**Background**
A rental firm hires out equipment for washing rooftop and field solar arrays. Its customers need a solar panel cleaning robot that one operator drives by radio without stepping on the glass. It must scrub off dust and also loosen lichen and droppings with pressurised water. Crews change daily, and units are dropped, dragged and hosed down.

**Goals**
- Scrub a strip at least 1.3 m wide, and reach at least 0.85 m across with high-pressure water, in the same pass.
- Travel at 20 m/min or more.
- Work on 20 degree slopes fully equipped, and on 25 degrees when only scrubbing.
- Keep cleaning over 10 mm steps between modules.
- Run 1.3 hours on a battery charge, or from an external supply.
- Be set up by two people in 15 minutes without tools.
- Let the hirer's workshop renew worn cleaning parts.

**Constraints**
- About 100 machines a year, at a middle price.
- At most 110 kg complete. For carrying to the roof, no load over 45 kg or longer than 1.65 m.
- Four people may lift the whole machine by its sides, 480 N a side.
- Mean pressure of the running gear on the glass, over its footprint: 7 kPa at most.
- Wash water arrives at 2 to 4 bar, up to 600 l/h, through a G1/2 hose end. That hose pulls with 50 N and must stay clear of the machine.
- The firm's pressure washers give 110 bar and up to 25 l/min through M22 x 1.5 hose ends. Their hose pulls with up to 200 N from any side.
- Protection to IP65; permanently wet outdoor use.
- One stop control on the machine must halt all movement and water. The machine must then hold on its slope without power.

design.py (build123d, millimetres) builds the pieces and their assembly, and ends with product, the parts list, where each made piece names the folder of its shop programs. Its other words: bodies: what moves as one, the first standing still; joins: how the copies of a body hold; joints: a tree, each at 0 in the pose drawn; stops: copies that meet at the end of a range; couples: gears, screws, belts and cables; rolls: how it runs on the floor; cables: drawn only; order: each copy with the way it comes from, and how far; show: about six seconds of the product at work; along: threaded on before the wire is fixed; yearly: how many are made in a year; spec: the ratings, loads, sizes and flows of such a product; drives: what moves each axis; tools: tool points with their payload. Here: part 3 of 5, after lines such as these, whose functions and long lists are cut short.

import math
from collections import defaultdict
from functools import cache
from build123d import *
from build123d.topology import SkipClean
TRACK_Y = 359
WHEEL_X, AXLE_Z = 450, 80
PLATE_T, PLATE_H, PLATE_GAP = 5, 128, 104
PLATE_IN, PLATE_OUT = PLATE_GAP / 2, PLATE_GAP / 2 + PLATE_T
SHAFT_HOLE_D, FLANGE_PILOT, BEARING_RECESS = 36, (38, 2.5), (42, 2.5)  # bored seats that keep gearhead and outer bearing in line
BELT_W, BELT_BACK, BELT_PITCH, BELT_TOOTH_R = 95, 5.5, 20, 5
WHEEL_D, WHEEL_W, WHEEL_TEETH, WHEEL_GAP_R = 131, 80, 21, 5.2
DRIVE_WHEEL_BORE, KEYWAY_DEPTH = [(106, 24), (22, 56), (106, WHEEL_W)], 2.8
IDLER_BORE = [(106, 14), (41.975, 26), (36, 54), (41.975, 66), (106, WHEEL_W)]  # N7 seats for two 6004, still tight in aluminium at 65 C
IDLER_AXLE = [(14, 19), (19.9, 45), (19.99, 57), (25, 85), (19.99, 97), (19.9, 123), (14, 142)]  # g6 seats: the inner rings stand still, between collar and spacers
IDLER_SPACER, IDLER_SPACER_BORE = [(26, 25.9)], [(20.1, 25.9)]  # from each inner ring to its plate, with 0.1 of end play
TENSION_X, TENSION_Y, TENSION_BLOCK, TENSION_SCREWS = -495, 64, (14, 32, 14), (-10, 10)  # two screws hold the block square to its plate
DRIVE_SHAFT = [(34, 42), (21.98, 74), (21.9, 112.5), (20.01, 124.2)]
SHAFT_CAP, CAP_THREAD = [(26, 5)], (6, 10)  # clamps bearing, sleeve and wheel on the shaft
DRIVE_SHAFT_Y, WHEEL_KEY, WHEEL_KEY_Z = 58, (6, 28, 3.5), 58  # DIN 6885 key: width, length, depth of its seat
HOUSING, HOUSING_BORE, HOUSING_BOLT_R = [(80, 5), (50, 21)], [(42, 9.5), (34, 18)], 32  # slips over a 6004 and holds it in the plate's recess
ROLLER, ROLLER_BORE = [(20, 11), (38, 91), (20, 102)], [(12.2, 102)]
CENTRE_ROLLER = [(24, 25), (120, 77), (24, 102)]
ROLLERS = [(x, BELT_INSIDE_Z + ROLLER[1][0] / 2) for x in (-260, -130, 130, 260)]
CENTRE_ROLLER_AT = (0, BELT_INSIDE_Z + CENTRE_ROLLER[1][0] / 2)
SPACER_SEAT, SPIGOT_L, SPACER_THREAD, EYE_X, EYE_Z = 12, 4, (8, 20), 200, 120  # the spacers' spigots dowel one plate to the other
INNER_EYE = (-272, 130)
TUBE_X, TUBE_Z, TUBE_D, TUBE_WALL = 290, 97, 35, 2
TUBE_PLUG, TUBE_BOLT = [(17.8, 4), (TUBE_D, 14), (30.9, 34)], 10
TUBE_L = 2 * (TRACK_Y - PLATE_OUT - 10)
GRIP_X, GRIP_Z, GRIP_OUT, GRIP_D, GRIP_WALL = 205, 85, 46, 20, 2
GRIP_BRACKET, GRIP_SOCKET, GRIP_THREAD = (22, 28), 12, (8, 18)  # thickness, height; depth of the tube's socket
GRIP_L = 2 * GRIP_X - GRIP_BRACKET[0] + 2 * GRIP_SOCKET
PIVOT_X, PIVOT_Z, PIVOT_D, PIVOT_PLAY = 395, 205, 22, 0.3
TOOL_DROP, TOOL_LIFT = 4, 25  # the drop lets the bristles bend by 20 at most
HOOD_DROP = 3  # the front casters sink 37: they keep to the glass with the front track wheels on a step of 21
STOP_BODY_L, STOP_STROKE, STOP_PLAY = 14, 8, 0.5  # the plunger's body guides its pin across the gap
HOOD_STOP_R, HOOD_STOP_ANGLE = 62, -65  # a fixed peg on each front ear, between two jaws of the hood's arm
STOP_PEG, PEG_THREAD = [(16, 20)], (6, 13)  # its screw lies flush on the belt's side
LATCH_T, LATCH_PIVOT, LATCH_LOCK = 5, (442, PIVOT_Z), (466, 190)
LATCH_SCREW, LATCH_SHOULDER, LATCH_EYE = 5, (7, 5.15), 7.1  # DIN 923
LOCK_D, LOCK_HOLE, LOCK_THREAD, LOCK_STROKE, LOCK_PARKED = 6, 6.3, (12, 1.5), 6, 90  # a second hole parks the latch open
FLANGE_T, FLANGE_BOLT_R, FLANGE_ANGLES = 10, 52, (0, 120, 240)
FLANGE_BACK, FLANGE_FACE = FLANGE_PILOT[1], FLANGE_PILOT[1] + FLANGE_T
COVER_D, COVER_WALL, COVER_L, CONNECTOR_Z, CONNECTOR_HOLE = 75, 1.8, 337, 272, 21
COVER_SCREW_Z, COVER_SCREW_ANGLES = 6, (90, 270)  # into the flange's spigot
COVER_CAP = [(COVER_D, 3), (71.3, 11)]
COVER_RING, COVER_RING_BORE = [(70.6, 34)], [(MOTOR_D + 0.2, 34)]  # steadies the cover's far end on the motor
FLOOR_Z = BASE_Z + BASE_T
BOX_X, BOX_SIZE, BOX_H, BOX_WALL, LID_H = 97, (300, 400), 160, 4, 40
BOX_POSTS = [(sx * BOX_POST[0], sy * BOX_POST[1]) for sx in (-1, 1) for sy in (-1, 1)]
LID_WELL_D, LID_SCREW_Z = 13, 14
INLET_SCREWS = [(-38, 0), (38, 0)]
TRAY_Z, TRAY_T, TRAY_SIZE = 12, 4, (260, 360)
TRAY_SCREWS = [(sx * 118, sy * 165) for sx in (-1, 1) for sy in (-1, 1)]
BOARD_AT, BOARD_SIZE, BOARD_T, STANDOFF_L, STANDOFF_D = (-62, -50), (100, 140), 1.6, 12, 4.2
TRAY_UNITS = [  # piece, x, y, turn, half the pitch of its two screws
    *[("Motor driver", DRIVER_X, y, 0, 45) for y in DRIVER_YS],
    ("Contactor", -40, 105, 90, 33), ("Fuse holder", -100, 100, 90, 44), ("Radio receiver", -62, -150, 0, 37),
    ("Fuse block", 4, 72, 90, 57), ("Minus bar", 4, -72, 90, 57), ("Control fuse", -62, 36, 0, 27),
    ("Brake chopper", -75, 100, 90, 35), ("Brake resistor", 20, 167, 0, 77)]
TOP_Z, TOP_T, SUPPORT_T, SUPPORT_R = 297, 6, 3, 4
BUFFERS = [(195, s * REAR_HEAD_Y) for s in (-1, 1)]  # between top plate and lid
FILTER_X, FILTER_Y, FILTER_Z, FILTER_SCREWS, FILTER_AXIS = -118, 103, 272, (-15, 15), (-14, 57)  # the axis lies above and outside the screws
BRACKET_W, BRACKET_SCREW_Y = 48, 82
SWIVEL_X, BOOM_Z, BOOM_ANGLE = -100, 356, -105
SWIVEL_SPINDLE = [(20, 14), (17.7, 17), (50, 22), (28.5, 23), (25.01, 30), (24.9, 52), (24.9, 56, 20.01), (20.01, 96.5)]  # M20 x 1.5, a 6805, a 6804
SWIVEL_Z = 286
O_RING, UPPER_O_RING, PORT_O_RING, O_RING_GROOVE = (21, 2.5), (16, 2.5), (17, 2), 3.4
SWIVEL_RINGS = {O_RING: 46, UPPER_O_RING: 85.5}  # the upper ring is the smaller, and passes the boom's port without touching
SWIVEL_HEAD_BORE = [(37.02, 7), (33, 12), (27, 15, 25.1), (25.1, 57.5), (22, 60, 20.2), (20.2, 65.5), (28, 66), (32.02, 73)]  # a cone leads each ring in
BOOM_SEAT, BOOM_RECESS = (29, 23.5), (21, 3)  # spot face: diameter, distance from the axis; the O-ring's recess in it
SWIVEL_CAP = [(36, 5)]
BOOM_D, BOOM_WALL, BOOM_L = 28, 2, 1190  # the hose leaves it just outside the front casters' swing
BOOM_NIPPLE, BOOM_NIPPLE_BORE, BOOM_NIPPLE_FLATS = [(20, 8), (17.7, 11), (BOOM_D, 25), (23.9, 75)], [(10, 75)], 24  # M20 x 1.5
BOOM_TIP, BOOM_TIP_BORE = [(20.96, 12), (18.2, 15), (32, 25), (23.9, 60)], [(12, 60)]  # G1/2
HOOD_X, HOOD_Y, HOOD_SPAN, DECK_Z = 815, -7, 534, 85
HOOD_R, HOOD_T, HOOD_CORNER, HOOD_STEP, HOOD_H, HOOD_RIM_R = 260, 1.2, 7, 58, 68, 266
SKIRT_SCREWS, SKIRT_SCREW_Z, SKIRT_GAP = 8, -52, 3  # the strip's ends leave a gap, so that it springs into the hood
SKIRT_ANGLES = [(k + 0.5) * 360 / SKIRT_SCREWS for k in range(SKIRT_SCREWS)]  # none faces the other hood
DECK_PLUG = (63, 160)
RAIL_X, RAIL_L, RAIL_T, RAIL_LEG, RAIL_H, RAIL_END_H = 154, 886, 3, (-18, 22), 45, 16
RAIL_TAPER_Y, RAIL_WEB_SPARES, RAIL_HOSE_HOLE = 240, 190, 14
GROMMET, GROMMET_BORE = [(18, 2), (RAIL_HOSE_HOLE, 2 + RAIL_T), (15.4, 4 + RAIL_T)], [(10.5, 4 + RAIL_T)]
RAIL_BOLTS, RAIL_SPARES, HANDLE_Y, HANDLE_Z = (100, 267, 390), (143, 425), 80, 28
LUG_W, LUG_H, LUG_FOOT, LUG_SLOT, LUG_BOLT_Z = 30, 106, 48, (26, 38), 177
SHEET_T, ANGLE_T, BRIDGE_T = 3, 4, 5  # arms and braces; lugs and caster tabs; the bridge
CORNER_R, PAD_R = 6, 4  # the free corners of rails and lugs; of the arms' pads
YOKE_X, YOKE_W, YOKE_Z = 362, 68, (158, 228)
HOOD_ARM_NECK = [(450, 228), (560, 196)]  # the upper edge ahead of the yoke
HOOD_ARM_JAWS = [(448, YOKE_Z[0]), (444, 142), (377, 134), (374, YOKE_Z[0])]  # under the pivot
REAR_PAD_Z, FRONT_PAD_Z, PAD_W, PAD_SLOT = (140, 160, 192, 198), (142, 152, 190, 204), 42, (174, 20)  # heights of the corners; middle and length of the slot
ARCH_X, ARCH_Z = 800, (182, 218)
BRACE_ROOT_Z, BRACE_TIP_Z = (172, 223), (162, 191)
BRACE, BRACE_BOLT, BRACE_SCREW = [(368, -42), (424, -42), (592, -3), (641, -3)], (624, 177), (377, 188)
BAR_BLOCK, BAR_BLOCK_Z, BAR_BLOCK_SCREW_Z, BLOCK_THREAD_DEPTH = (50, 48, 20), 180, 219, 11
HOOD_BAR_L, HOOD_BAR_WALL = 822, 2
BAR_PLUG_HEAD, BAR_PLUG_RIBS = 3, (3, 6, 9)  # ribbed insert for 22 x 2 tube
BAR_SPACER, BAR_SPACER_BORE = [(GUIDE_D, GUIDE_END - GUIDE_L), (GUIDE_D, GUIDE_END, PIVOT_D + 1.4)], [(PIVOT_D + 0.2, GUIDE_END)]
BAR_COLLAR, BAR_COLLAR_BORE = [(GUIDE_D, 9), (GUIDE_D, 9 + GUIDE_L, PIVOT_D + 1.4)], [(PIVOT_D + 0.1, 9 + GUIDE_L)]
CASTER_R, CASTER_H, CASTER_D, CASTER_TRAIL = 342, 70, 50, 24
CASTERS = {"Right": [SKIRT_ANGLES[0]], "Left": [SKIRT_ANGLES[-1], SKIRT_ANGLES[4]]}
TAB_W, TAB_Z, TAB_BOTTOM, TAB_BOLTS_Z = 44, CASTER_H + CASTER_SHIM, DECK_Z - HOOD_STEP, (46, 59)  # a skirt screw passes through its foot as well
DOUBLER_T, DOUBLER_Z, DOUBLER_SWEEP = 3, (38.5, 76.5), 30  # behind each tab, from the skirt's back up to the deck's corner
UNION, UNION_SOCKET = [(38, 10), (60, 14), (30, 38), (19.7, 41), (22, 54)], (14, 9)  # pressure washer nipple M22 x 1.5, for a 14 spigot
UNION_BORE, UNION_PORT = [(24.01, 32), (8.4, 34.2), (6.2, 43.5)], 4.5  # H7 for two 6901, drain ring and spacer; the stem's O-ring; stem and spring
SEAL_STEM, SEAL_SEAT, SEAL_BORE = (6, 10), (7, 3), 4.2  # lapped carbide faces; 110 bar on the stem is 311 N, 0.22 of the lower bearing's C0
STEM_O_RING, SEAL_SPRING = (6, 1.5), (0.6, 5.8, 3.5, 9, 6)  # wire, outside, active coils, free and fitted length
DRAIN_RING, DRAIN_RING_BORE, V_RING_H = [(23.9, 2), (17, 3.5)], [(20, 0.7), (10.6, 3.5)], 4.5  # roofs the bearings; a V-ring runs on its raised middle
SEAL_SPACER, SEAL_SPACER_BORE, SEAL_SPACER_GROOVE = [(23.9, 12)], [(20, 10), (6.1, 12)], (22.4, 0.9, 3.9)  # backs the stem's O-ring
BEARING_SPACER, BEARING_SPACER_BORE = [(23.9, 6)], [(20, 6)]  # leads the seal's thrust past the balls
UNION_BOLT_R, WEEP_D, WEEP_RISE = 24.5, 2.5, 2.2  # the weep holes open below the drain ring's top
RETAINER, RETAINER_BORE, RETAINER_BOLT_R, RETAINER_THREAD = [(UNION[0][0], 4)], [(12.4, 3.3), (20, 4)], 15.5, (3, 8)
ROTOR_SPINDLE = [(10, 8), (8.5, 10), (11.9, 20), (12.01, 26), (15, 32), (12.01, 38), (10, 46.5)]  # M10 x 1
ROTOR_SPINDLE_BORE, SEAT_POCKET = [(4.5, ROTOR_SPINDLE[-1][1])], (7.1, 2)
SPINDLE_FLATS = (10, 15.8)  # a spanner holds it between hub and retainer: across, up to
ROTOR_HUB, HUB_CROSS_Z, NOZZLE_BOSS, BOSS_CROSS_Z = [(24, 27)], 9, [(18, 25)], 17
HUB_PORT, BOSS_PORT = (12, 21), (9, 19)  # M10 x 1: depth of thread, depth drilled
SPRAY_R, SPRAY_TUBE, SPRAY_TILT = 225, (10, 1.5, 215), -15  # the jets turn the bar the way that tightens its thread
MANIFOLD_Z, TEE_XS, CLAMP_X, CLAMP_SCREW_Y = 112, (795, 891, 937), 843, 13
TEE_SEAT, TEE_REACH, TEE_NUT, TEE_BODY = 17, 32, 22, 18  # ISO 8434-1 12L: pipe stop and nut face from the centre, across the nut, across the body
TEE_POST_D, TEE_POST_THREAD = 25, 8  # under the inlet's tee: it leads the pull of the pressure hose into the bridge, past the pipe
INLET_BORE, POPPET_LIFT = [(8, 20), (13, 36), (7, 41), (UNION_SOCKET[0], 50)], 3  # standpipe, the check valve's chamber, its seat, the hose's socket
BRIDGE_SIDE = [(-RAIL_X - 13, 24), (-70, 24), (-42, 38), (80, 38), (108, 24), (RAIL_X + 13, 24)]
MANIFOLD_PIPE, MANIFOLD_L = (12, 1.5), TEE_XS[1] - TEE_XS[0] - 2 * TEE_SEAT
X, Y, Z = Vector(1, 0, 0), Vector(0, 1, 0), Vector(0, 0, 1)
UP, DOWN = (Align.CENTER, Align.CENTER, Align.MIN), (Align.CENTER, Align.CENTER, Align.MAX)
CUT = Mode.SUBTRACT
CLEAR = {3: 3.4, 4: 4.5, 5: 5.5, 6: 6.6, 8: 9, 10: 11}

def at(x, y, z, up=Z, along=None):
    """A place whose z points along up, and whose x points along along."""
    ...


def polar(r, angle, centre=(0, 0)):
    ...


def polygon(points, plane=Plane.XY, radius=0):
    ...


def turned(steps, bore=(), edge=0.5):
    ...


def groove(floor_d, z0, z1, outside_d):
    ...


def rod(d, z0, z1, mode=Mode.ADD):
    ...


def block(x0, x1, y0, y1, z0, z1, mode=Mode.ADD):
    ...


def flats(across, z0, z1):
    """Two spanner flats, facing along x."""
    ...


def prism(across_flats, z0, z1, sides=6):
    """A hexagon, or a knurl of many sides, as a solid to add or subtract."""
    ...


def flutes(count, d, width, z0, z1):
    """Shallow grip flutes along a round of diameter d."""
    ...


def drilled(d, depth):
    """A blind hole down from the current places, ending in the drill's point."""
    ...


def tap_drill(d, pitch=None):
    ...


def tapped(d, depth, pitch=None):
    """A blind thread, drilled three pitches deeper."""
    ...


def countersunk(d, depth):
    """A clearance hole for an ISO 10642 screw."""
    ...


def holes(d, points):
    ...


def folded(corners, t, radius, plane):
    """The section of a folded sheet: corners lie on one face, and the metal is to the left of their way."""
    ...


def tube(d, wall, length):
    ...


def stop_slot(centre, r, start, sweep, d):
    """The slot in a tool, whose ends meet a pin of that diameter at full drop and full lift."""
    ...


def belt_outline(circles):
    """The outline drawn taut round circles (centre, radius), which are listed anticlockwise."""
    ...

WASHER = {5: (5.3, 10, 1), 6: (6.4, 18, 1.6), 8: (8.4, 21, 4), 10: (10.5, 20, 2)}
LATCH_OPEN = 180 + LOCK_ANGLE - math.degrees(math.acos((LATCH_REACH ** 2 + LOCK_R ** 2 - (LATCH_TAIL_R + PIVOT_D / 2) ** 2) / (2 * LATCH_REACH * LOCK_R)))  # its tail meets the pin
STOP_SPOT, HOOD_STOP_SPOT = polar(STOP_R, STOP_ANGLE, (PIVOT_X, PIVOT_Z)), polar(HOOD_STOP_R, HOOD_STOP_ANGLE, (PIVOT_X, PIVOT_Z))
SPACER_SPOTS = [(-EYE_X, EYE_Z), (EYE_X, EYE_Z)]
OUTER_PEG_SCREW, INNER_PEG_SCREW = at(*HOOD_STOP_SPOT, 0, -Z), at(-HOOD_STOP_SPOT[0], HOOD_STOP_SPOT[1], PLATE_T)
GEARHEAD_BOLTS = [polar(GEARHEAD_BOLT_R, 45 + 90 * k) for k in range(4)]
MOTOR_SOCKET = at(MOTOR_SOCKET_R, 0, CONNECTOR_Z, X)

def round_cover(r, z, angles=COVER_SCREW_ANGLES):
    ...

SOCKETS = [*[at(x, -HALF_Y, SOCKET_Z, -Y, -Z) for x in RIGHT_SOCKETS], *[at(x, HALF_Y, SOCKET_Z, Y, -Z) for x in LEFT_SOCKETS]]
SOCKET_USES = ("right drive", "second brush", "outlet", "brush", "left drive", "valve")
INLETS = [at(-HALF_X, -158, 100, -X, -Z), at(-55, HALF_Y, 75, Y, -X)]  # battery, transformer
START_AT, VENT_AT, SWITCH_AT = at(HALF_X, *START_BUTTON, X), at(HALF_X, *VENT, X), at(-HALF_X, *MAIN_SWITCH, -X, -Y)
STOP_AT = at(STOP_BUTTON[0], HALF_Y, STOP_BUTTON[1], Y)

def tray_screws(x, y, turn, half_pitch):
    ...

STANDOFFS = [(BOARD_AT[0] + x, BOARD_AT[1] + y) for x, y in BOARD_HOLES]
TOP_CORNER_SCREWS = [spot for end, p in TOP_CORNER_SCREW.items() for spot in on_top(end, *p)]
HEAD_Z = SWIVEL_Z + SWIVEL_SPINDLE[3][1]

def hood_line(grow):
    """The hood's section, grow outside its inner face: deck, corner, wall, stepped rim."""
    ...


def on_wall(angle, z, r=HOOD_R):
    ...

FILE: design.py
def hood_bolts(hand):
    """Where the rails are bolted. hand is -1 for the right hood and 1 for the left."""
    return [(s * RAIL_X, hand * (y - HOOD_SPAN / 2)) for s in (-1, 1) for y in RAIL_BOLTS]


def deck_plugs(hand):
    return [(s * DECK_PLUG[0], s * hand * DECK_PLUG[1]) for s in (-1, 1)]


UNION_BOLTS = [polar(UNION_BOLT_R, 60 + a) for a in FLANGE_ANGLES]
RETAINER_BOLTS = [polar(RETAINER_BOLT_R, a) for a in FLANGE_ANGLES]


def hood(hand, casters):
    with BuildPart() as part:
        with BuildSketch(Plane.XZ):
            with BuildLine():
                add([hood_line(0), hood_line(HOOD_T)])
                Line((0, 0), (0, -HOOD_T))
                Line((HOOD_RIM_R, -HOOD_H), (HOOD_RIM_R - HOOD_T, -HOOD_H))
            make_face()
        revolve(axis=Axis.Z)
        Hole(UNION[0][0] / 2 + 0.25)
        with Locations(*hood_bolts(hand), *deck_plugs(hand)):
            Hole(CLEAR[6] / 2)
        with Locations(*UNION_BOLTS):
            Hole(CLEAR[5] / 2)
        with Locations(*[on_wall(a, SKIRT_SCREW_Z) for a in SKIRT_ANGLES], *[on_wall(a, z - DECK_Z) for a in casters for z in TAB_BOLTS_Z]):
            rod(CLEAR[5], -3, 1, CUT)
    return part.part


@cache
def make_right_hood():
    return hood(-1, CASTERS["Right"])


@cache
def make_left_hood():
    return hood(1, CASTERS["Left"])


@cache
def make_skirt():
    wall, top, bottom = HOOD_R - HOOD_T, SKIRT_SCREW_Z + 5, 1 - DECK_Z
    with BuildPart() as part:
        revolve(polygon([(wall - 7, top), (wall - 7, -HOOD_STEP), (wall - 3, bottom), (wall + 6, bottom), (wall, -HOOD_STEP - 5), (wall, top)], Plane.XZ), Axis.Z)
        with Locations(*[on_wall(a, SKIRT_SCREW_Z) for a in SKIRT_ANGLES]):
            rod(5, -10, 0, CUT)
        with Locations(Pos(-wall, 0, (top + bottom) / 2)):
            Box(20, SKIRT_GAP, top - bottom, mode=CUT)
    return part.part


@cache
def make_hood_rail():
    inner, outer = RAIL_LEG
    half = RAIL_L / 2
    with BuildPart() as part:
        extrude(folded([(inner, 0), (outer, 0), (outer, RAIL_H)], RAIL_T, RAIL_T, Plane.XZ), half, both=True)
        for s in (-1, 1):
            extrude(polygon([(s * half, RAIL_END_H), (s * half, RAIL_H), (s * RAIL_TAPER_Y, RAIL_H)], Plane.YZ), outer, both=True, mode=CUT)
        fillet(part.edges().filter_by(Axis.Z).group_by(Axis.X)[0], CORNER_R)
        with Locations((0, 0), *[(0, s * y) for y in (*RAIL_BOLTS, *RAIL_SPARES) for s in (-1, 1)]):
            Hole(CLEAR[6] / 2)
        with Locations(*[at(0, s * y, HANDLE_Z, X) for y in (HANDLE_Y, RAIL_WEB_SPARES) for s in (-1, 1)]):
            Hole(CLEAR[6] / 2)
        with Locations(at(0, 0, MANIFOLD_Z - DECK_Z, X)):
            Hole(RAIL_HOSE_HOLE / 2)
    return part.part

@cache
def make_hose_grommet():
    with BuildPart() as part:
        turned(GROMMET, GROMMET_BORE)
    return part.part


@cache
def make_rail_lug():
    with BuildPart() as part:
        extrude(folded([(0, LUG_H), (0, 0), (LUG_FOOT, 0)], ANGLE_T, ANGLE_T, Plane.YZ), LUG_W / 2, both=True)
        fillet(part.edges().filter_by(Axis.Z).group_by(Axis.Y)[-1] + part.edges().filter_by(Axis.Y).group_by(Axis.Z)[-1], CORNER_R)
        with BuildSketch(), Locations((0, sum(LUG_SLOT) / 2)):
            SlotCenterToCenter(LUG_SLOT[1] - LUG_SLOT[0], CLEAR[6], rotation=90)
        extrude(amount=ANGLE_T, mode=CUT)
        with Locations(at(0, 0, LUG_BOLT_Z - DECK_Z - RAIL_T, Y)):
            Hole(CLEAR[6] / 2)
    return part.part


def stop_notch():
    """The room between the arm's jaws. It is open below, so that the hoods drop over the stop peg."""
    pivot, d, short = (PIVOT_X, PIVOT_Z), STOP_PEG[0][0], math.degrees(STOP_PLAY / HOOD_STOP_R)
    start, sweep, half = HOOD_STOP_ANGLE - TOOL_LIFT, TOOL_LIFT + HOOD_DROP, d / 2 + STOP_PLAY
    (x0, z0), (x1, z1) = (polar(HOOD_STOP_R, a, pivot) for a in (start + short, start + sweep - short))
    with BuildSketch() as notch:
        add(stop_slot(pivot, HOOD_STOP_R, start, sweep, d))
        add(polygon([(x0 - half, z0), (x0 - half, z0 - d), (x1 + half, z0 - d), (x1 + half, z1)]))
    return notch.sketch


@cache
def make_hood_arm():
    """Drawn at its x and z in the robot, with the face toward the ear at y = 0."""
    low, high = YOKE_Z
    rear, front = HOOD_X - RAIL_X, HOOD_X + RAIL_X
    x0, x1, x2, x3 = (x + s * PAD_W / 2 for x in (rear, front) for s in (-1, 1))
    (r0, r1, r2, r3), (f0, f1, f2, f3) = REAR_PAD_Z, FRONT_PAD_Z
    with BuildPart() as part:
        extrude(folded([(x3, 0), (YOKE_X, 0), (YOKE_X, -YOKE_W)], SHEET_T, SHEET_T, Plane.XY), high, dir=Z)
        with BuildSketch(Plane.XZ) as face:
            with BuildLine():
                Polyline((x1, r1), (x1, r0), (x0, r0), (x0, low), *HOOD_ARM_JAWS, (YOKE_X, low), (YOKE_X, high), *HOOD_ARM_NECK, (x0, r2), (x0, r3), (x1, r3))
                ThreePointArc((x1, r3), (ARCH_X, ARCH_Z[1]), (x2, f2))
                Polyline((x2, f2), (x2, f3), (x3, f3), (x3, f0), (x2, f0), (x2, f1))
                ThreePointArc((x2, f1), (ARCH_X, ARCH_Z[0]), (x1, r1))
            make_face()
            corners = [(x, z) for xs, zs in (((x0, x1), (r0, r3)), ((x2, x3), (f0, f3))) for x in xs for z in zs]
            fillet([face.vertices().sort_by_distance(corner)[0] for corner in corners], PAD_R)
            holes(PIVOT_D + 0.2, [(PIVOT_X, PIVOT_Z)])
            holes(CLEAR[6], [BRACE_BOLT])
            with Locations((rear, PAD_SLOT[0]), (front, PAD_SLOT[0])):
                SlotCenterToCenter(PAD_SLOT[1], CLEAR[6], rotation=90, mode=CUT)
            add(stop_notch(), mode=CUT)
        extrude(amount=YOKE_W, mode=Mode.INTERSECT)
        with Locations(at(YOKE_X, BLOCK_Y - BAR_BLOCK[2] / 2, BAR_BLOCK_SCREW_Z, X)):
            rod(CLEAR[6], 0, SHEET_T, CUT)
    return part.part


BLOCK_Y, BLOCK_X = BRACE[0][1] - SHEET_T, YOKE_X + SHEET_T


@cache
def make_arm_brace():
    (x0, _), (x1, _), (x2, _), (x3, _) = BRACE
    with BuildPart() as part:
        extrude(folded(BRACE[::-1], SHEET_T, SHEET_T, Plane.XY), YOKE_Z[1], dir=Z)
        with BuildSketch(Plane.XZ):
            lower, upper = ([(x0, root), (x1 + 6, root), (x2 - 6, tip), (x3, tip)] for root, tip in zip(BRACE_ROOT_Z, BRACE_TIP_Z))
            add(polygon(lower + upper[::-1]))
            holes(PIVOT_D + 0.2, [(PIVOT_X, PIVOT_Z)])
            holes(CLEAR[6], [BRACE_BOLT])
            holes(CLEAR[5], [BRACE_SCREW])
        extrude(amount=YOKE_W, mode=Mode.INTERSECT)
    return part.part


BLOCK_BORE, BLOCK_BORE_AT = PIVOT_D + 0.1, (PIVOT_X - BLOCK_X, PIVOT_Z - BAR_BLOCK_Z)


def bar_block_face():
    with BuildSketch() as face:
        RectangleRounded(*BAR_BLOCK[:2], 4, align=Align.MIN)
        holes(BLOCK_BORE, [BLOCK_BORE_AT])
    return face.sketch


@cache
def make_bar_block():
    _, height, t = BAR_BLOCK
    with BuildPart() as part:
        extrude(bar_block_face(), t)
        with Locations(at(BRACE_SCREW[0] - BLOCK_X, BRACE_SCREW[1] - BAR_BLOCK_Z, 0, -Z)):
            tapped(5, BLOCK_THREAD_DEPTH)
        with Locations(at(0, BAR_BLOCK_SCREW_Z - BAR_BLOCK_Z, t / 2, -X)):
            tapped(6, BLOCK_THREAD_DEPTH)
        with Locations(at(*BLOCK_BORE_AT, t / 2, Y)):
            rod(6, 0, height, CUT)  # M6
    return part.part


@cache
def make_hood_bar():
    return tube(PIVOT_D, HOOD_BAR_WALL, HOOD_BAR_L)


@cache
def make_bar_plug():
    bore = PIVOT_D - 2 * HOOD_BAR_WALL
    with BuildPart() as part:
        rod(PIVOT_D, 0, BAR_PLUG_HEAD)
        fillet(part.edges().sort_by(Axis.Z)[-1], 2)
        rod(bore - 3, -BAR_PLUG_RIBS[-1] - 2, 0)
        for depth in BAR_PLUG_RIBS:
            rod(bore + 0.05, -depth - 1, -depth)
        rod(bore - 6, -BAR_PLUG_RIBS[-1] - 2, 0, CUT)
    return part.part


@cache
def make_bar_spacer():
    with BuildPart() as part:
        turned(BAR_SPACER, BAR_SPACER_BORE)
    return part.part


@cache
def make_bar_collar():
    with BuildPart() as part:
        turned(BAR_COLLAR, BAR_COLLAR_BORE)
        with Locations(at(0, 0, BAR_COLLAR[0][1] / 2, X)):
            rod(5, 0, BAR_COLLAR[0][0], CUT)  # M5
    return part.part


@cache
def make_caster_tab():
    reach = CASTER_R - HOOD_R
    with BuildPart() as part:
        extrude(folded([(reach, TAB_Z + ANGLE_T), (0, TAB_Z + ANGLE_T), (0, TAB_BOTTOM)], ANGLE_T, ANGLE_T, Plane.XZ), TAB_W / 2, both=True)
        with Locations((reach, 0, TAB_Z)):
            rod(TAB_W, 0, ANGLE_T)
            Hole(CLEAR[10] / 2)
        with Locations(*[at(0, 0, z, X) for z in (DECK_Z + SKIRT_SCREW_Z, *TAB_BOLTS_Z)]):
            rod(CLEAR[5], 0, ANGLE_T, CUT)
    return part.part


@cache
def make_wall_doubler():
    """Drawn about the hood's axis, from the x axis on."""
    wall, (low, high) = HOOD_R - HOOD_T, DOUBLER_Z
    with BuildPart() as part:
        revolve(polygon([(wall - DOUBLER_T, low), (wall, low), (wall, high), (wall - DOUBLER_T, high)], Plane.XZ), Axis.Z, DOUBLER_SWEEP)
        with Locations(*[on_wall(DOUBLER_SWEEP / 2, z) for z in TAB_BOLTS_Z]):
            rod(CLEAR[5], -2 * DOUBLER_T, 0, CUT)
    return part.part


@cache
def make_caster_top():
    with BuildPart() as part:
        rod(42, CASTER_H - 9, CASTER_H)
        chamfer(part.edges().sort_by(Axis.Z)[-1], 4)
        rod(16, 55, CASTER_H - 9)
        rod(26, 52, 55)
        rod(10, CASTER_H - 14, CASTER_H, CUT)
    return part.part


@cache
def make_caster_fork():
    axle = (-CASTER_TRAIL, CASTER_D / 2)
    with BuildPart() as part:
        rod(46, 51, CASTER_H - 9.1)
        fillet(part.edges().sort_by(Axis.Z)[-1], 4)
        for y in (-10.5, 13):
            with BuildSketch(Plane.XZ.offset(-y)):
                add(belt_outline([(axle, 9), ((14, 52), 4), ((-14, 52), 4)]))
            extrude(amount=2.5)
        with Locations(at(axle[0], 0, axle[1], Y)):
            rod(8, -13, 13)
            add(prism(13, 13, 17))
            add(prism(13, -17, -13))
        rod(16.1, 55, CASTER_H, CUT)
        rod(26.2, 51, 55.1, CUT)
    return part.part


@cache
def make_caster_wheel():
    with BuildPart() as part:
        turned([(16, 1.4), (CASTER_D, 19.4), (16, 20.8)], [(8.1, 20.8)], 3)
        for z in (1.4, 17.4):  # a recess in each side, between hub and tyre
            revolve(polygon([(10, z), (18, z), (18, z + 2), (10, z + 2)], Plane.XZ), Axis.Z, mode=CUT)
    return part.part


@cache
def make_hood_handle():
    with BuildPart() as part:
        with BuildSketch(Plane.YZ):
            add(polygon([(-92, 0), (92, 0), (92, 36), (74, 54), (-74, 54), (-92, 36)]))
            add(polygon([(-68, -1), (68, -1), (68, 30), (58, 39), (-58, 39), (-68, 30)]), mode=CUT)
        extrude(amount=13, both=True)
        chamfer([e for e in part.edges().filter_by(Plane.YZ) if e.center().Z > 1], 3)
        with Locations((0, -HANDLE_Y), (0, HANDLE_Y)):
            rod(6, 0, 14, CUT)
        with Locations((0, -92), (0, 92)):
            block(-7, 7, -4, 4, 6, 32, CUT)  # a pocket in each end
    return part.part


WEEP_Z = ROTOR_SPINDLE[5][1] - ROTOR_SPINDLE[2][1] + DRAIN_RING[0][1] + WEEP_RISE


@cache
def make_union_housing():
    with BuildPart() as part:
        turned(UNION, UNION_BORE[:1])
        for d, depth in UNION_BORE[1:]:
            rod(d, 0, depth, CUT)
        Hole(UNION_PORT / 2)
        with Locations((0, 0, UNION[-1][1])):
            rod(UNION_SOCKET[0], -UNION_SOCKET[1], 0, CUT)
            Cone(UNION_SOCKET[0] / 2, UNION_SOCKET[0] / 2 + 0.5, 0.5, align=DOWN, mode=CUT)
        with Locations(*UNION_BOLTS):
            Hole(CLEAR[5] / 2)
        with Locations(*[at(x, y, 0, -Z) for x, y in RETAINER_BOLTS]):
            tapped(*RETAINER_THREAD)
        with Locations(at(0, 0, WEEP_Z, Y)):
            rod(WEEP_D, -UNION[2][0], UNION[2][0], CUT)
    return part.part


@cache
def make_bearing_retainer():
    with BuildPart() as part:
        turned(RETAINER, RETAINER_BORE, 0.3)
        with Locations(*[at(x, y, 0, -Z) for x, y in RETAINER_BOLTS]):
            countersunk(3, RETAINER[0][1])
    return part.part


@cache
def make_bearing_spacer():
    with BuildPart() as part:
        turned(BEARING_SPACER, BEARING_SPACER_BORE, 0.3)
    return part.part


@cache
def make_drain_ring():
    with BuildPart() as part:
        turned(DRAIN_RING, DRAIN_RING_BORE, 0.3)
    return part.part


@cache
def make_v_ring():
    """It grips the spindle and flings leakage outward; its lip is at z = 0."""
    with BuildPart() as part:
        revolve(polygon([(4.9, V_RING_H), (4.9, 1.5), (7.4, 0), (8, 0), (6.2, 1.8), (8, 1.8), (7, V_RING_H)], Plane.XZ), Axis.Z)
    return part.part


@cache
def make_seal_spacer():
    """Leakage runs off the drain ring, through the cross holes at its foot to the groove, and out at the housing's weep holes."""
    with BuildPart() as part:
        turned(SEAL_SPACER, SEAL_SPACER_BORE, 0.3)
        groove(*SEAL_SPACER_GROOVE, SEAL_SPACER[0][0])
        with Locations(at(0, 0, WEEP_RISE, X), at(0, 0, WEEP_RISE, Y)):
            Hole(WEEP_D / 2)
    return part.part


@cache
def make_rotary_seal():
    """The stem that stands still: spring and water press its end on the spindle's seat."""
    return tube(SEAL_STEM[0], (SEAL_STEM[0] - SEAL_BORE) / 2, SEAL_STEM[1])


@cache
def make_seal_seat():
    return tube(SEAL_SEAT[0], (SEAL_SEAT[0] - SEAL_BORE) / 2, SEAL_SEAT[1])


@cache
def make_seal_spring():
    wire, outside, *_, fitted = SEAL_SPRING
    return tube(outside, wire, fitted)


@cache
def make_rotor_spindle():
    with BuildPart() as part:
        turned(ROTOR_SPINDLE, ROTOR_SPINDLE_BORE, 0.4)
        with Locations((0, 0, ROTOR_SPINDLE[-1][1])):
            rod(SEAT_POCKET[0], -SEAT_POCKET[1], 0, CUT)
        flats(SPINDLE_FLATS[0], ROTOR_SPINDLE[1][1], SPINDLE_FLATS[1])
    return part.part


@cache
def make_rotor_hub():
    with BuildPart() as part:
        turned(ROTOR_HUB)
        with Locations((0, 0, ROTOR_HUB[0][1])):
            drilled(tap_drill(10, 1), HUB_PORT[1])
            rod(10, -HUB_PORT[0], 0, CUT)
        with Locations(at(0, 0, HUB_CROSS_Z, X)):
            Hole(SPRAY_TUBE[0] / 2 + 0.05)
    return part.part


@cache
def make_spray_arm():
    return tube(*SPRAY_TUBE)


@cache
def make_nozzle_boss():
    with BuildPart() as part:
        turned(NOZZLE_BOSS)
        with Locations(at(0, 0, 0, -Z)):
            drilled(tap_drill(10, 1), BOSS_PORT[1])
            rod(10, -BOSS_PORT[0], 0, CUT)
        with Locations(at(NOZZLE_BOSS[0][0] / 2, 0, BOSS_CROSS_Z, X)):
            drilled(SPRAY_TUBE[0] + 0.1, NOZZLE_BOSS[0][0] / 2)
    return part.part


@cache
def make_fan_nozzle():
    with BuildPart() as part:
        rod(10, -7, 0)
        add(prism(12, 0, 6))
        rod(8, 6, 9)
        rod(4, -7, 6, CUT)
        rod(1.1, 6, 9, CUT)
    return part.part


@cache
def make_hose_nut():
    with BuildPart() as part:
        turned([(34, 22)], edge=1)
        flutes(14, 34, 5, 0, 22)
        rod(28, 22, 25)
        rod(22, 0, 16, CUT)
        rod(12, 16, 25, CUT)
    return part.part


@cache
def make_hose_ferrule():
    with BuildPart() as part:
        turned([(20, 4), (12, 13), (17, 42)])
        rod(UNION_SOCKET[0] - 0.1, 1 - UNION_SOCKET[1], 0)
        Hole(3)
    return part.part


@cache
def make_manifold_bridge():
    with BuildPart() as part:
        with BuildSketch():
            add(polygon([*[(x, -y) for x, y in BRIDGE_SIDE], *BRIDGE_SIDE[::-1]], radius=6))
            holes(CLEAR[6], [p for s in (-1, 1) for p in ((s * RAIL_X, 0), (CLAMP_X - HOOD_X, s * CLAMP_SCREW_Y))])
            holes(CLEAR[TEE_POST_THREAD], [(TEE_XS[0] - HOOD_X, 0)])
        extrude(amount=BRIDGE_T)
    return part.part


CLAMP_H = MANIFOLD_Z - DECK_Z - RAIL_T - BRIDGE_T
TEE_POST = [(TEE_POST_D, CLAMP_H - TEE_BODY / 2)]


@cache
def make_tee_post():
    with BuildPart() as part:
        turned(TEE_POST)
        Hole(TEE_POST_THREAD / 2)  # M8
    return part.part


@cache
def make_pipe_clamp():
    with BuildPart() as part:
        with BuildSketch():
            RectangleRounded(30, 42, 5)
        extrude(amount=CLAMP_H - 0.3)
        with Locations(at(0, 0, CLAMP_H, X)):
            Hole(MANIFOLD_PIPE[0] / 2)
        with Locations((0, -CLAMP_SCREW_Y), (0, CLAMP_SCREW_Y)):
            rod(CLEAR[6], 0, CLAMP_H, CUT)
            rod(12, 0, 6, CUT)
        with GridLocations(20, 12, 2, 3):
            Box(5, 9, 6, align=UP, mode=CUT)  # pockets between its ribs
    return part.part


def tee_ends(*ends):
    """A cutting-ring fitting's body, with a nut at each of these ends."""
    Box(TEE_BODY, TEE_BODY, TEE_BODY)
    with Locations(*ends):
        rod(TEE_BODY - 1, 0, TEE_SEAT)
        add(prism(TEE_NUT, TEE_SEAT, TEE_REACH))
    with Locations(*ends):
        rod(9, -4.5, TEE_REACH, CUT)
        rod(MANIFOLD_PIPE[0], TEE_SEAT, TEE_REACH, CUT)


@cache
def make_tee():
    with BuildPart() as part:
        tee_ends(at(0, 0, 0, X), at(0, 0, 0, -X), at(0, 0, 0))
    return part.part


@cache
def make_branch_tee():
    """Its branch is a standpipe, which goes straight into the nut of the tee before it."""
    length = TEE_XS[2] - TEE_XS[1] - TEE_SEAT
    with BuildPart() as part:
        tee_ends(at(0, 0, 0, X), at(0, 0, 0, -X))
        rod(MANIFOLD_PIPE[0], TEE_BODY / 2, length)
        rod(8, 0, length, CUT)
    return part.part


@cache
def make_long_manifold_pipe():
    return tube(*MANIFOLD_PIPE, MANIFOLD_L)


def standpipe(*steps, bore=8):
    """A fitting that starts with a stub of pipe for a tee."""
    turned([(MANIFOLD_PIPE[0], TEE_REACH - TEE_SEAT + 2), *steps], [(bore, steps[-1][1])])


@cache
def make_pressure_inlet():
    with BuildPart() as part:
        turned([(MANIFOLD_PIPE[0], TEE_REACH - TEE_SEAT + 2), (20, 37), (22, INLET_BORE[-1][1])], INLET_BORE)  # M22 x 1.5
        add(prism(22, 18, 34) - prism(15, 18, 34))
    return part.part


@cache
def make_inlet_poppet():
    """Drawn on its seat in the inlet. It keeps the robot's own feed to the hoods from leaving there."""
    (_, floor), (chamber, seat), (throat, _), _ = INLET_BORE
    with BuildPart() as part:
        revolve(polygon([(0, seat - 5), (throat / 2 + 1.5, seat - 5), (throat / 2 + 1.5, seat - 1), (throat / 2 - 1, seat + 1.5), (0, seat + 1.5)], Plane.XZ), Axis.Z)
        with PolarLocations(0, 2, angular_range=180):  # guide fins
            block(0.1 - chamber / 2, chamber / 2 - 0.1, -0.5, 0.5, floor + POPPET_LIFT, seat - 3)
    return part.part


@cache
def make_hose_tail():
    with BuildPart() as part:
        standpipe((14, 34), (17, 62))
        add(prism(19, 19, 30) - prism(11, 19, 30))
    return part.part


@cache
def make_needle_valve():
    with BuildPart() as part:
        standpipe((15, 70), (14, 96), (17, 99), bore=5)
        add(prism(17, 18, 27) - prism(11, 18, 27))
        add(prism(18, 30, 66) - prism(11, 30, 66))
        with Locations(at(0, 0, 47, X)):
            rod(14, 0, 32)
            rod(6, 32, 44)
    return part.part


@cache
def make_valve_knob():
    with BuildPart() as part:
        turned([(19, 12), (23, 28)], edge=1.5)
        flutes(12, 23, 4, 12, 28)
        rod(6, 0, 12, CUT)
    return part.part


GAUGE_Z = 72


@cache
def make_gauge_case():
    with BuildPart() as part:
        standpipe((12.5, 44), bore=3)
        add(prism(19, 18, 30) - prism(11, 18, 30))
        with Locations(at(0, 0, GAUGE_Z, X)):
            rod(63, -12, 14)
            rod(68, 14, 19)
            rod(58, 14, 19, CUT)
            rod(2, 14, 18)
    return part.part


@cache
def make_gauge_dial():
    return tube(58, 28, 2)


@cache
def make_gauge_pointer():
    """The pointer, and the scale of nine marks that it is read against."""
    with BuildPart() as part:
        with BuildSketch():
            Circle(24.5)
            Circle(24, mode=CUT)
            with PolarLocations(22, 9, start_angle=-45, angular_range=270, endpoint=True):
                Rectangle(5, 0.9)
            with Locations(polar(8, 225)):
                Rectangle(32, 1.6, rotation=45)
            Circle(3.5)
            Circle(1, mode=CUT)
        extrude(amount=1.2)
    return part.part


# ---------------------------------------------------------------- layout and order of assembly
places, bodies = defaultdict(list), defaultdict(list, chassis=[])
# Screws in tapped holes go in with threadlocker, and threads that carry water with anaerobic sealant.
joins, joints, couples, drives, stops = [], [], [], [], []
belt_driven = {}  # joint: radius at which the belt turns it


def listed(vector):
    return [round(v, 4) for v in vector]


class Unit:
    """A sub-assembly: it places copies in its own frame, and keeps the steps that put them together."""

    def __init__(self, name, frame=Location(), body="chassis"):
        self.name, self.frame, self.body, self.steps = name, frame, body, []

    def point(self, *p):
        return listed((self.frame * Pos(*p)).position)

    def way(self, direction):
        return listed((self.frame * Pos(direction)).position - self.frame.position)

    def sub(self, name, frame=Location(), body=None):
        return Unit(f"{self.name} {name}", self.frame * frame, body or self.body)

    def copy(self, piece, place, body=None):
        places[piece].append(self.frame * place)
        bodies[body or self.body].append(f"{piece}-{len(places[piece])}")
        return bodies[body or self.body][-1]

    def step(self, copies, way=None, travel=0, **how):
        self.steps.append({"put": copies, **({"from": self.way(way), "travel": travel} if way else {}), **how})
        return copies

    def put(self, piece, place, way=None, travel=0, body=None, **how):
        return self.step([self.copy(piece, place, body)], way, travel, **how)[0]

    def each(self, piece, spots, way, travel, body=None):
        return self.step([self.copy(piece, spot, body) for spot in spots], way, travel)

    def fasten(self, piece, spots, travel=None, body=None):
        """Screws and nuts come along their own axes; a screw's name ends in its length."""
        travel = travel or (float(piece.rpartition("x")[2]) + 2 if "screw M" in piece or "bolt M" in piece else 10)
        by_way = defaultdict(list)
        for spot in spots:
            by_way[tuple(listed(spot.z_axis.direction))].append(spot)
        return [name for way, group in by_way.items() for name in self.each(piece, group, Vector(way), travel, body)]

    def bearing(self, number, place, way, travel, inner, outer):
        return self.step([self.copy(f"Inner ring {number}", place, inner), self.copy(f"Outer ring {number}", place, outer)], way, travel)

    def take(self, unit, way=None, travel=0, **how):
        self.steps.append({"group": unit.name, "steps": unit.steps})
        self.step([f"@{unit.name}"], way, travel, **how)

    def hinge(self, name, point, axis, on=None, **more):
        joints.append({"name": name, "type": "hinge", "on": on or self.body, "moves": name, "at": self.point(*point), "axis": self.way(axis), **more})
        return name


def side(x, y, z):
    """Stands a piece up across the robot: its x stays x, its y points up, its z to the right-hand side."""
    return at(x, y, z, -Y, X)


def gearmotor(parent, kind, frame, turning, connector_angle, key_angle=0):
    """A gearmotor on its flange, whose seating face is the frame's XY plane."""
    unit = parent.sub("gearmotor", frame)
    face = Pos(0, 0, FLANGE_T)
    case, _, shaft = unit.step([unit.copy(f"{kind} gearhead", face), unit.copy(f"{kind} motor", face * Rot(0, 0, connector_angle)),
                                unit.copy(f"{kind} output shaft", face * Rot(0, 0, key_angle), turning)])
    unit.put("Motor flange", Pos(0, 0, -FLANGE_BACK), -Z, 55)
    unit.fasten("Countersunk screw M5x20", [at(x, y, 0, -Z) for x, y in GEARHEAD_BOLTS])
    unit.put("Cover ring", face * Rot(0, 0, connector_angle) * Pos(0, 0, CONNECTOR_Z - COVER_RING[0][1] / 2), Z, 60)
    return unit, [case, shaft], face * Rot(0, 0, connector_angle)


def tension_block(unit, s):
    seat = at(TENSION_X, s * PLATE_OUT, AXLE_Z, s * Y, X)
    unit.put("Tension block", seat, s * Y, 10)
    unit.fasten("Button screw M5x16", [seat * at(0, y, -PLATE_T, -Z) for y in TENSION_SCREWS])


def stop_peg(unit, screw):
    """Only the two front ears, which take the hoods, carry one."""
    unit.fasten("Stop peg", [screw * at(0, 0, -PLATE_T, -Z)])
    unit.fasten("Countersunk screw M6x16", [screw])


def track(name, turn):
    """One track unit, with its drive at +x and its outer plate at -y."""
    unit = Unit(f"{name} track", Rot(0, 0, turn) * Pos(0, -TRACK_Y, 0))
    forward = Y if turn == 0 else -Y
    drive = unit.hinge(f"{name} drive", (WHEEL_X, 0, AXLE_Z), forward)
    idler = unit.hinge(f"{name} idler", (-WHEEL_X, 0, AXLE_Z), forward)
    belt_driven[drive] = WHEEL_TEETH * BELT_PITCH / math.tau
    unit.put("Inner plate", side(0, PLATE_OUT, 0))
    tension_block(unit, 1)
    if turn:
        stop_peg(unit, side(0, PLATE_OUT, 0) * INNER_PEG_SCREW)
    unit.fasten("Eye bolt", [at(INNER_EYE[0], PLATE_OUT, INNER_EYE[1], Y)], 22)
    unit.fasten("Nut M8", [side(INNER_EYE[0], PLATE_IN, INNER_EYE[1])], 14)

    motor, parts, face = gearmotor(unit, "Track", at(WHEEL_X, PLATE_OUT, AXLE_Z, Y, X), drive, 180)
    drives.append({"joint": drive, "by": parts, "rated": 27, "peak": 54, "speed": 360, "brake": True})
    unit.take(motor, Y, 40)
    ring = [polar(FLANGE_BOLT_R, a, (WHEEL_X, AXLE_Z)) for a in FLANGE_ANGLES]
    unit.fasten("Cap screw M8x25", [at(x, PLATE_OUT + FLANGE_T, z, Y) for x, z in ring])
    unit.fasten("Nyloc nut M8", [side(x, PLATE_IN, z) for x, z in ring], 14)
    seat = at(WHEEL_X, PLATE_OUT, AXLE_Z, Y, X) * face
    cover = unit.put("Motor cover", seat, Y, COVER_L)
    joins.append([unit.put("Cover cap", seat * at(0, 0, COVER_L + COVER_CAP[0][1], -Z), Y, 15), cover, "glue"])
    unit.fasten("Button screw M4x5", [seat * spot for spot in round_cover(COVER_D / 2, COVER_SCREW_Z)])
    unit.fasten("Motor connector", [seat * MOTOR_SOCKET], 20)

    shaft = side(WHEEL_X, DRIVE_SHAFT_Y, AXLE_Z)
    drive_shaft = unit.put("Drive shaft", shaft, -Y, 35, drive)
    unit.put("Key 6x28", shaft * at(DRIVE_WHEEL_BORE[1][0] / 2 + WHEEL_KEY[0] - WHEEL_KEY[2], 0, WHEEL_KEY_Z, X, Z), X, 8, drive)
    drive_wheel = unit.put("Drive wheel", side(WHEEL_X, WHEEL_W / 2, AXLE_Z), -Y, 120, drive)
    unit.put("Drive sleeve", shaft * Pos(0, 0, DRIVE_SHAFT[1][1]), -Y, 60, drive)

    axles = [CENTRE_ROLLER_AT, *ROLLERS]
    unit.each("Roller axle", [side(x, PLATE_IN, z) for x, z in axles], -Y, 10)
    unit.fasten("Hexagon bolt M6x16", [at(x, PLATE_OUT, z, Y) for x, z in axles])
    unit.each("Plate spacer", [side(x, PLATE_IN + SPIGOT_L, z) for x, z in SPACER_SPOTS], -Y, 10)
    unit.fasten("Washer M8", [at(x, PLATE_OUT, z, Y) for x, z in SPACER_SPOTS])
    unit.fasten("Cap screw M8x20", [at(x, PLATE_OUT + WASHER[8][2], z, Y) for x, z in SPACER_SPOTS])
    for k, (x, z) in enumerate(axles):
        roller = unit.hinge(f"{name} roller {k + 1}", (x, 0, z), forward)
        unit.put("Support roller" if k else "Centre roller", side(x, ROLLER[-1][1] / 2, z), -Y, 110, roller)
        belt_driven[roller] = (ROLLER if k else CENTRE_ROLLER)[1][0] / 2

    hub = unit.sub("idler", side(-WHEEL_X, WHEEL_W / 2, AXLE_Z))
    idler_wheel = hub.put("Idler wheel", Pos(), body=idler)
    first = hub.bearing(6004, Pos(0, 0, IDLER_BORE[0][1]), -Z, 30, "chassis", idler)
    hub.put("Idler axle", Pos(0, 0, (WHEEL_W - IDLER_AXLE[-1][1]) / 2), Z, 115)
    second = hub.bearing(6004, Pos(0, 0, IDLER_BORE[2][1]), Z, 60, "chassis", idler)
    for s in (-1, 1):
        hub.put("Idler spacer", at(0, 0, WHEEL_W / 2 + s * (PLATE_IN - IDLER_SPACER[0][1]), s * Z), s * Z, 50)
    joins.extend([outer, idler_wheel, "press"] for _, outer in (first, second))
    unit.take(hub, -Y, 25)
    belt = unit.put("Track belt", side(0, 0, AXLE_Z), in_place="wound")
    couples.append({"follows": idler, "drive": drive, "between": [idler_wheel, drive_wheel], "belt": belt})
    unit.each("Tube sleeve", [side(x, PLATE_IN, TUBE_Z) for x in (-TUBE_X, TUBE_X)], -Y, 105)

    wall = unit.sub("outer plate")
    plate = wall.put("Outer plate", side(0, -PLATE_IN, 0))
    ring = [polar(HOUSING_BOLT_R, a, (WHEEL_X, AXLE_Z)) for a in FLANGE_ANGLES]
    joins.extend([nut, plate, "press"] for nut in wall.fasten("Clinch nut", [at(x, -PLATE_IN, z, Y) for x, z in ring]))
    tension_block(wall, -1)
    if not turn:
        stop_peg(wall, side(0, -PLATE_IN, 0) * OUTER_PEG_SCREW)
    grip = wall.sub("handle")
    bar = grip.put("Side grip", at(-GRIP_L / 2, -PLATE_OUT - GRIP_OUT, GRIP_Z, X))
    for s in (-1, 1):
        bracket = grip.put("Grip bracket", at(s * (GRIP_X + GRIP_BRACKET[0] / 2), -PLATE_OUT - GRIP_OUT, GRIP_Z, -s * X, -Y), s * X, 20)
        joins.append([bar, bracket, "glue"])
    wall.take(grip, -Y, 10)
    wall.fasten("Cap screw M8x20", [at(x, -PLATE_IN, GRIP_Z, Y) for x in (-GRIP_X, GRIP_X)])
    unit.take(wall, -Y, 40)
    outside = side(WHEEL_X, -PLATE_OUT, AXLE_Z)
    joins.append([unit.bearing(6004, outside * Pos(0, 0, -BEARING_RECESS[1]), -Y, 15, drive, "chassis")[0], drive_shaft, "press"])
    cap = outside * Pos(0, 0, HOUSING_BORE[0][1])
    unit.put("Shaft cap", cap, -Y, 8, drive)
    unit.fasten("Countersunk screw M6x12", [cap * Pos(0, 0, SHAFT_CAP[0][1])], body=drive)
    unit.put("Bearing housing", outside, -Y, 22)
    unit.fasten("Hexagon bolt M6x16", [side(x, -PLATE_OUT - HOUSING[0][1], z) for x, z in ring])
    unit.fasten("Hexagon bolt M6x16", [side(x, -PLATE_OUT, z) for x, z in axles])
    unit.fasten("Eye bolt", [side(x, -PLATE_OUT, z) for x, z in SPACER_SPOTS], 22)

    for s in (-1, 1):
        unit.put("Nut M6", at(TENSION_X + TENSION_BLOCK[0] / 2, s * TENSION_Y, AXLE_Z, X, Z), s * Y, 15)
        unit.fasten("Hexagon bolt M6x60", [at(TENSION_X - TENSION_BLOCK[0] / 2, s * TENSION_Y, AXLE_Z, -X)])
    return unit


def cross_tube(name, x):
    unit = Unit(name)
    body = unit.put("Cross tube", at(x, -TUBE_L / 2, TUBE_Z, Y))
    for s in (-1, 1):
        joins.append([unit.put("Tube plug", at(x, s * (TUBE_L / 2 + TUBE_PLUG[1][1]), TUBE_Z, -s * Y), s * Y, 25), body, "weld"])  # TIG, in a jig that holds both plugs by their flats
    return unit, body

def hang_tool(robot, joint, tool, slotted, pins, ends):
    """Drops a tool into two ears and locks it. An end is the track's turn, and 1 at its drive or -1 at its idler."""
    ears = [Unit("ear", Rot(0, 0, turn) * Pos(0, -TRACK_Y, 0) * Rot(0, 0, 90 - 90 * end) * Pos(0, -PLATE_IN, 0)) for turn, end in ends]
    hoods, (x, z) = joint == "hood pivot", STOP_SPOT
    pegs, drop = (["Stop peg-1", "Stop peg-2"], HOOD_DROP) if hoods else ([], TOOL_DROP)
    for ear in ears:
        ear.steps = robot.steps
        if not hoods:
            ear.fasten("Thin nut M16x1.5", [side(x, -PLATE_T, z)])
    robot.take(tool, Z, 90 if hoods else 45)
    # Latches and plungers stay on the ears, drawn back, when a tool is changed; here they go on after it
    for ear, pin in zip(ears, pins):
        latch = f"latch {len(places['Latch']) + 1}"
        lock, seat = f"{latch} plunger", at(LATCH_LOCK[0], LATCH_T, LATCH_LOCK[1], Y)
        tongue = ear.put("Latch", side(0, LATCH_T, 0), body=latch, path=[ear.way(12 * Z), ear.way(130 * X), [0, 0, 80]])
        ear.fasten("Shoulder screw", [at(LATCH_PIVOT[0], LATCH_SHOULDER[1], LATCH_PIVOT[1], Y)], 14)
        barrel, bolt = ear.step([ear.copy("Latch plunger", seat, latch), ear.copy("Latch pin", seat, lock)], Y, 14)
        ear.hinge(latch, (LATCH_PIVOT[0], 0, LATCH_PIVOT[1]), Y, range=[0, round(LATCH_OPEN, 1)], after={lock: LOCK_STROKE}, holds_by="hand")
        ear.hinge(lock, seat.position, Y, latch, type="slide", range=[0, LOCK_STROKE], holds_by=[barrel, bolt])  # its own spring presses the pin home
        stops.append({"joint": latch, "at": round(LATCH_OPEN, 1), "between": [tongue, pin]})
        if not hoods:
            pegs.append(ear.put("Stop plunger", at(x, 0, z, Y), path=[ear.way(35 * Y), ear.way(-90 * X), ear.way(100 * Z)]))
    stops.extend({"joint": joint, "at": limit, "between": list(pair)} for pair in zip(slotted, pegs) for limit in (-drop, TOOL_LIFT))


def control_box(parent):
    box = parent.sub("box", Pos(BOX_X, 0, FLOOR_Z))
    box.put("Enclosure", Pos())
    tray = box.sub("tray", Pos(0, 0, TRAY_Z))
    plate = tray.put("Mounting tray", Pos())
    joins.extend([post, plate, "press"] for post in tray.each("Standoff", [Pos(x, y, 0) for x, y in STANDOFFS], -Z, 15))
    tray.put("Controller board", Pos(*BOARD_AT, STANDOFF_L), Z, 5)
    tray.fasten("Cap screw M3x8", [at(x, y, STANDOFF_L + BOARD_T) for x, y in STANDOFFS])
    for piece, x, y, turn, _ in TRAY_UNITS:
        tray.put(piece, Pos(x, y, TRAY_T) * Rot(0, 0, turn), Z, 10)
    tray.fasten("Cap screw M4x8", [at(x, y, TRAY_T + 3) for _, *where in TRAY_UNITS for x, y in tray_screws(*where)])
    box.take(tray, Z, BOX_H)
    box.fasten("Cap screw M5x10", [at(x, y, TRAY_Z + TRAY_T) for x, y in TRAY_SCREWS])
    inside = at(0, 0, -BOX_WALL, -Z)
    sockets = box.fasten("Standard socket", SOCKETS, 15)
    box.fasten("Vent", [VENT_AT], 15)
    box.fasten("Lock nut M20", [spot * inside for spot in (*SOCKETS, VENT_AT)])
    inlets = box.fasten("Power socket", INLETS, 15)
    flanges = [spot * Pos(x, y, 5) for spot in INLETS for x, y in INLET_SCREWS]
    box.fasten("Washer M5", flanges)  # seals under the head
    box.fasten("Button screw M5x20", [spot * Pos(0, 0, WASHER[5][2]) for spot in flanges])
    for spot in INLETS:
        box.step([box.copy("Nyloc nut M5", spot * Pos(x, y, 0) * inside) for x, y in INLET_SCREWS], path=[listed(-28 * spot.z_axis.direction), [0, 0, BOX_H]])
    switch = box.put("Main switch", SWITCH_AT, path=[[30, 0, 0], [0, 0, BOX_H]])
    box.fasten("Lock nut M22", [SWITCH_AT], 22)
    joins.append([*box.fasten("Switch knob", [SWITCH_AT], 14), switch, "press"])
    box.fasten("Start button", [START_AT], 35)
    box.fasten("Stop button", [STOP_AT], 45)
    box.fasten("Lock nut M22", [spot * inside for spot in (START_AT, STOP_AT)], 40)
    lid = box.sub("lid", Pos(0, 0, BOX_H))
    joins.append([lid.put("Enclosure lid", Pos()), lid.put("Lid gasket", Pos(), -Z, 10), "glue"])
    box.take(lid, Z, 10)
    box.fasten("Cap screw M6x30", [at(x, y, BOX_H + LID_SCREW_Z) for x, y in BOX_POSTS], 58)
    for socket, spot, use in zip(sockets, SOCKETS, SOCKET_USES):
        piece = "Socket cap" if use in ("second brush", "outlet") else "Angled plug"
        joins.append([*box.fasten(piece, [spot * Pos(0, 0, 24)], 16), socket, "snap"])  # a spring lever swings over the hood's pins
    for socket, spot, piece in zip(inlets, INLETS, ("Power plug", "Power cap")):
        joins.append([*box.fasten(piece, [spot * Pos(0, 0, 28)], 14), socket, "snap"])
    return box


def boom(parent):
    unit = parent.sub("top plate")
    unit.put("Top plate", Pos(0, 0, TOP_Z))
    unit.each("Lid buffer", [Pos(x, y, TOP_Z) for x, y in BUFFERS], -Z, 10)
    unit.fasten("Button screw M5x12", [at(x, y, TOP_Z + TOP_T) for x, y in BUFFERS])
    unit.fasten("Button screw M4x5", [Pos(0, 0, TOP_Z) * spot for spot in TOP_CORNER_SCREWS])
    strainer = unit.sub("filter")
    strainer.put("Filter bracket", Pos(FILTER_X, 0, 0))
    seat = at(FILTER_X, FILTER_Y, FILTER_Z, Y, X)
    strainer.step([strainer.copy("Filter head", seat), strainer.copy("Filter bowl", seat * at(-12, *FILTER_AXIS, -X))], Y, 12)
    strainer.fasten("Button screw M5x12", [side(FILTER_X + x, FILTER_Y - SUPPORT_T, FILTER_Z) for x in FILTER_SCREWS])
    unit.take(strainer, -Z, 40)
    unit.fasten("Button screw M5x16", [at(FILTER_X + x, BRACKET_SCREW_Y, TOP_Z + TOP_T) for x in FILTER_SCREWS])
    unit.fasten("Nyloc nut M5", [at(FILTER_X + x, BRACKET_SCREW_Y, TOP_Z - SUPPORT_T, -Z) for x in FILTER_SCREWS], 45)
    foot = Pos(SWIVEL_X, 0, SWIVEL_Z)
    spindle = unit.put("Swivel spindle", foot, Z, 22)
    unit.fasten("Thin nut M20x1.5", [at(SWIVEL_X, 0, TOP_Z, -Z)], 14)
    unit.fasten("Swivel elbow", [at(SWIVEL_X, 0, SWIVEL_Z, -Z, -X)], 12)
    turning = unit.hinge("boom", (SWIVEL_X, 0, BOOM_Z), Z, holds_by="load")
    lower, _ = unit.bearing(6805, Pos(SWIVEL_X, 0, HEAD_Z), Z, 80, "chassis", turning)
    unit.put("O-ring", foot * Pos(0, 0, SWIVEL_RINGS[O_RING]), Z, 55)
    unit.put("Upper O-ring", foot * Pos(0, 0, SWIVEL_RINGS[UPPER_O_RING]), Z, 15)
    arm = unit.sub("boom", Pos(SWIVEL_X, 0, 0) * Rot(0, 0, BOOM_ANGLE), turning)
    arm.put("Swivel head", Pos(0, 0, HEAD_Z))
    root = BOOM_SEAT[1] - BOOM_NIPPLE[1][1]
    stub = arm.sub("nipple", at(root, 0, BOOM_Z, X))
    nipple = stub.put("Boom nipple", Pos())
    stub.put("Port O-ring", Pos(0, 0, BOOM_NIPPLE[1][1] - BOOM_RECESS[1] / 2), -Z, 12)
    arm.take(stub, X, 22)
    start = root + BOOM_NIPPLE[2][1]
    pole = arm.put("Boom tube", at(start, 0, BOOM_Z, X), X, 55)
    end = start + BOOM_L + BOOM_TIP[2][1]
    joins.extend([[nipple, pole, "glue"], [arm.put("Boom tip", at(end, 0, BOOM_Z, -X), X, 40), pole, "glue"]])
    arm.put("Hose coupling", at(end - BOOM_TIP[1][1], 0, BOOM_Z, X), X, 20)
    unit.take(arm, Z, 80)
    upper, _ = unit.bearing(6804, Pos(SWIVEL_X, 0, HEAD_Z + SWIVEL_HEAD_BORE[-2][1]), Z, 10, "chassis", turning)
    joins.extend([ring, spindle, "press"] for ring in (lower, upper))
    top = foot * Pos(0, 0, SWIVEL_SPINDLE[-1][1])
    unit.put("Swivel cap", top, Z, 8)
    unit.fasten("Countersunk screw M6x12", [top * Pos(0, 0, SWIVEL_CAP[0][1])])
    return unit
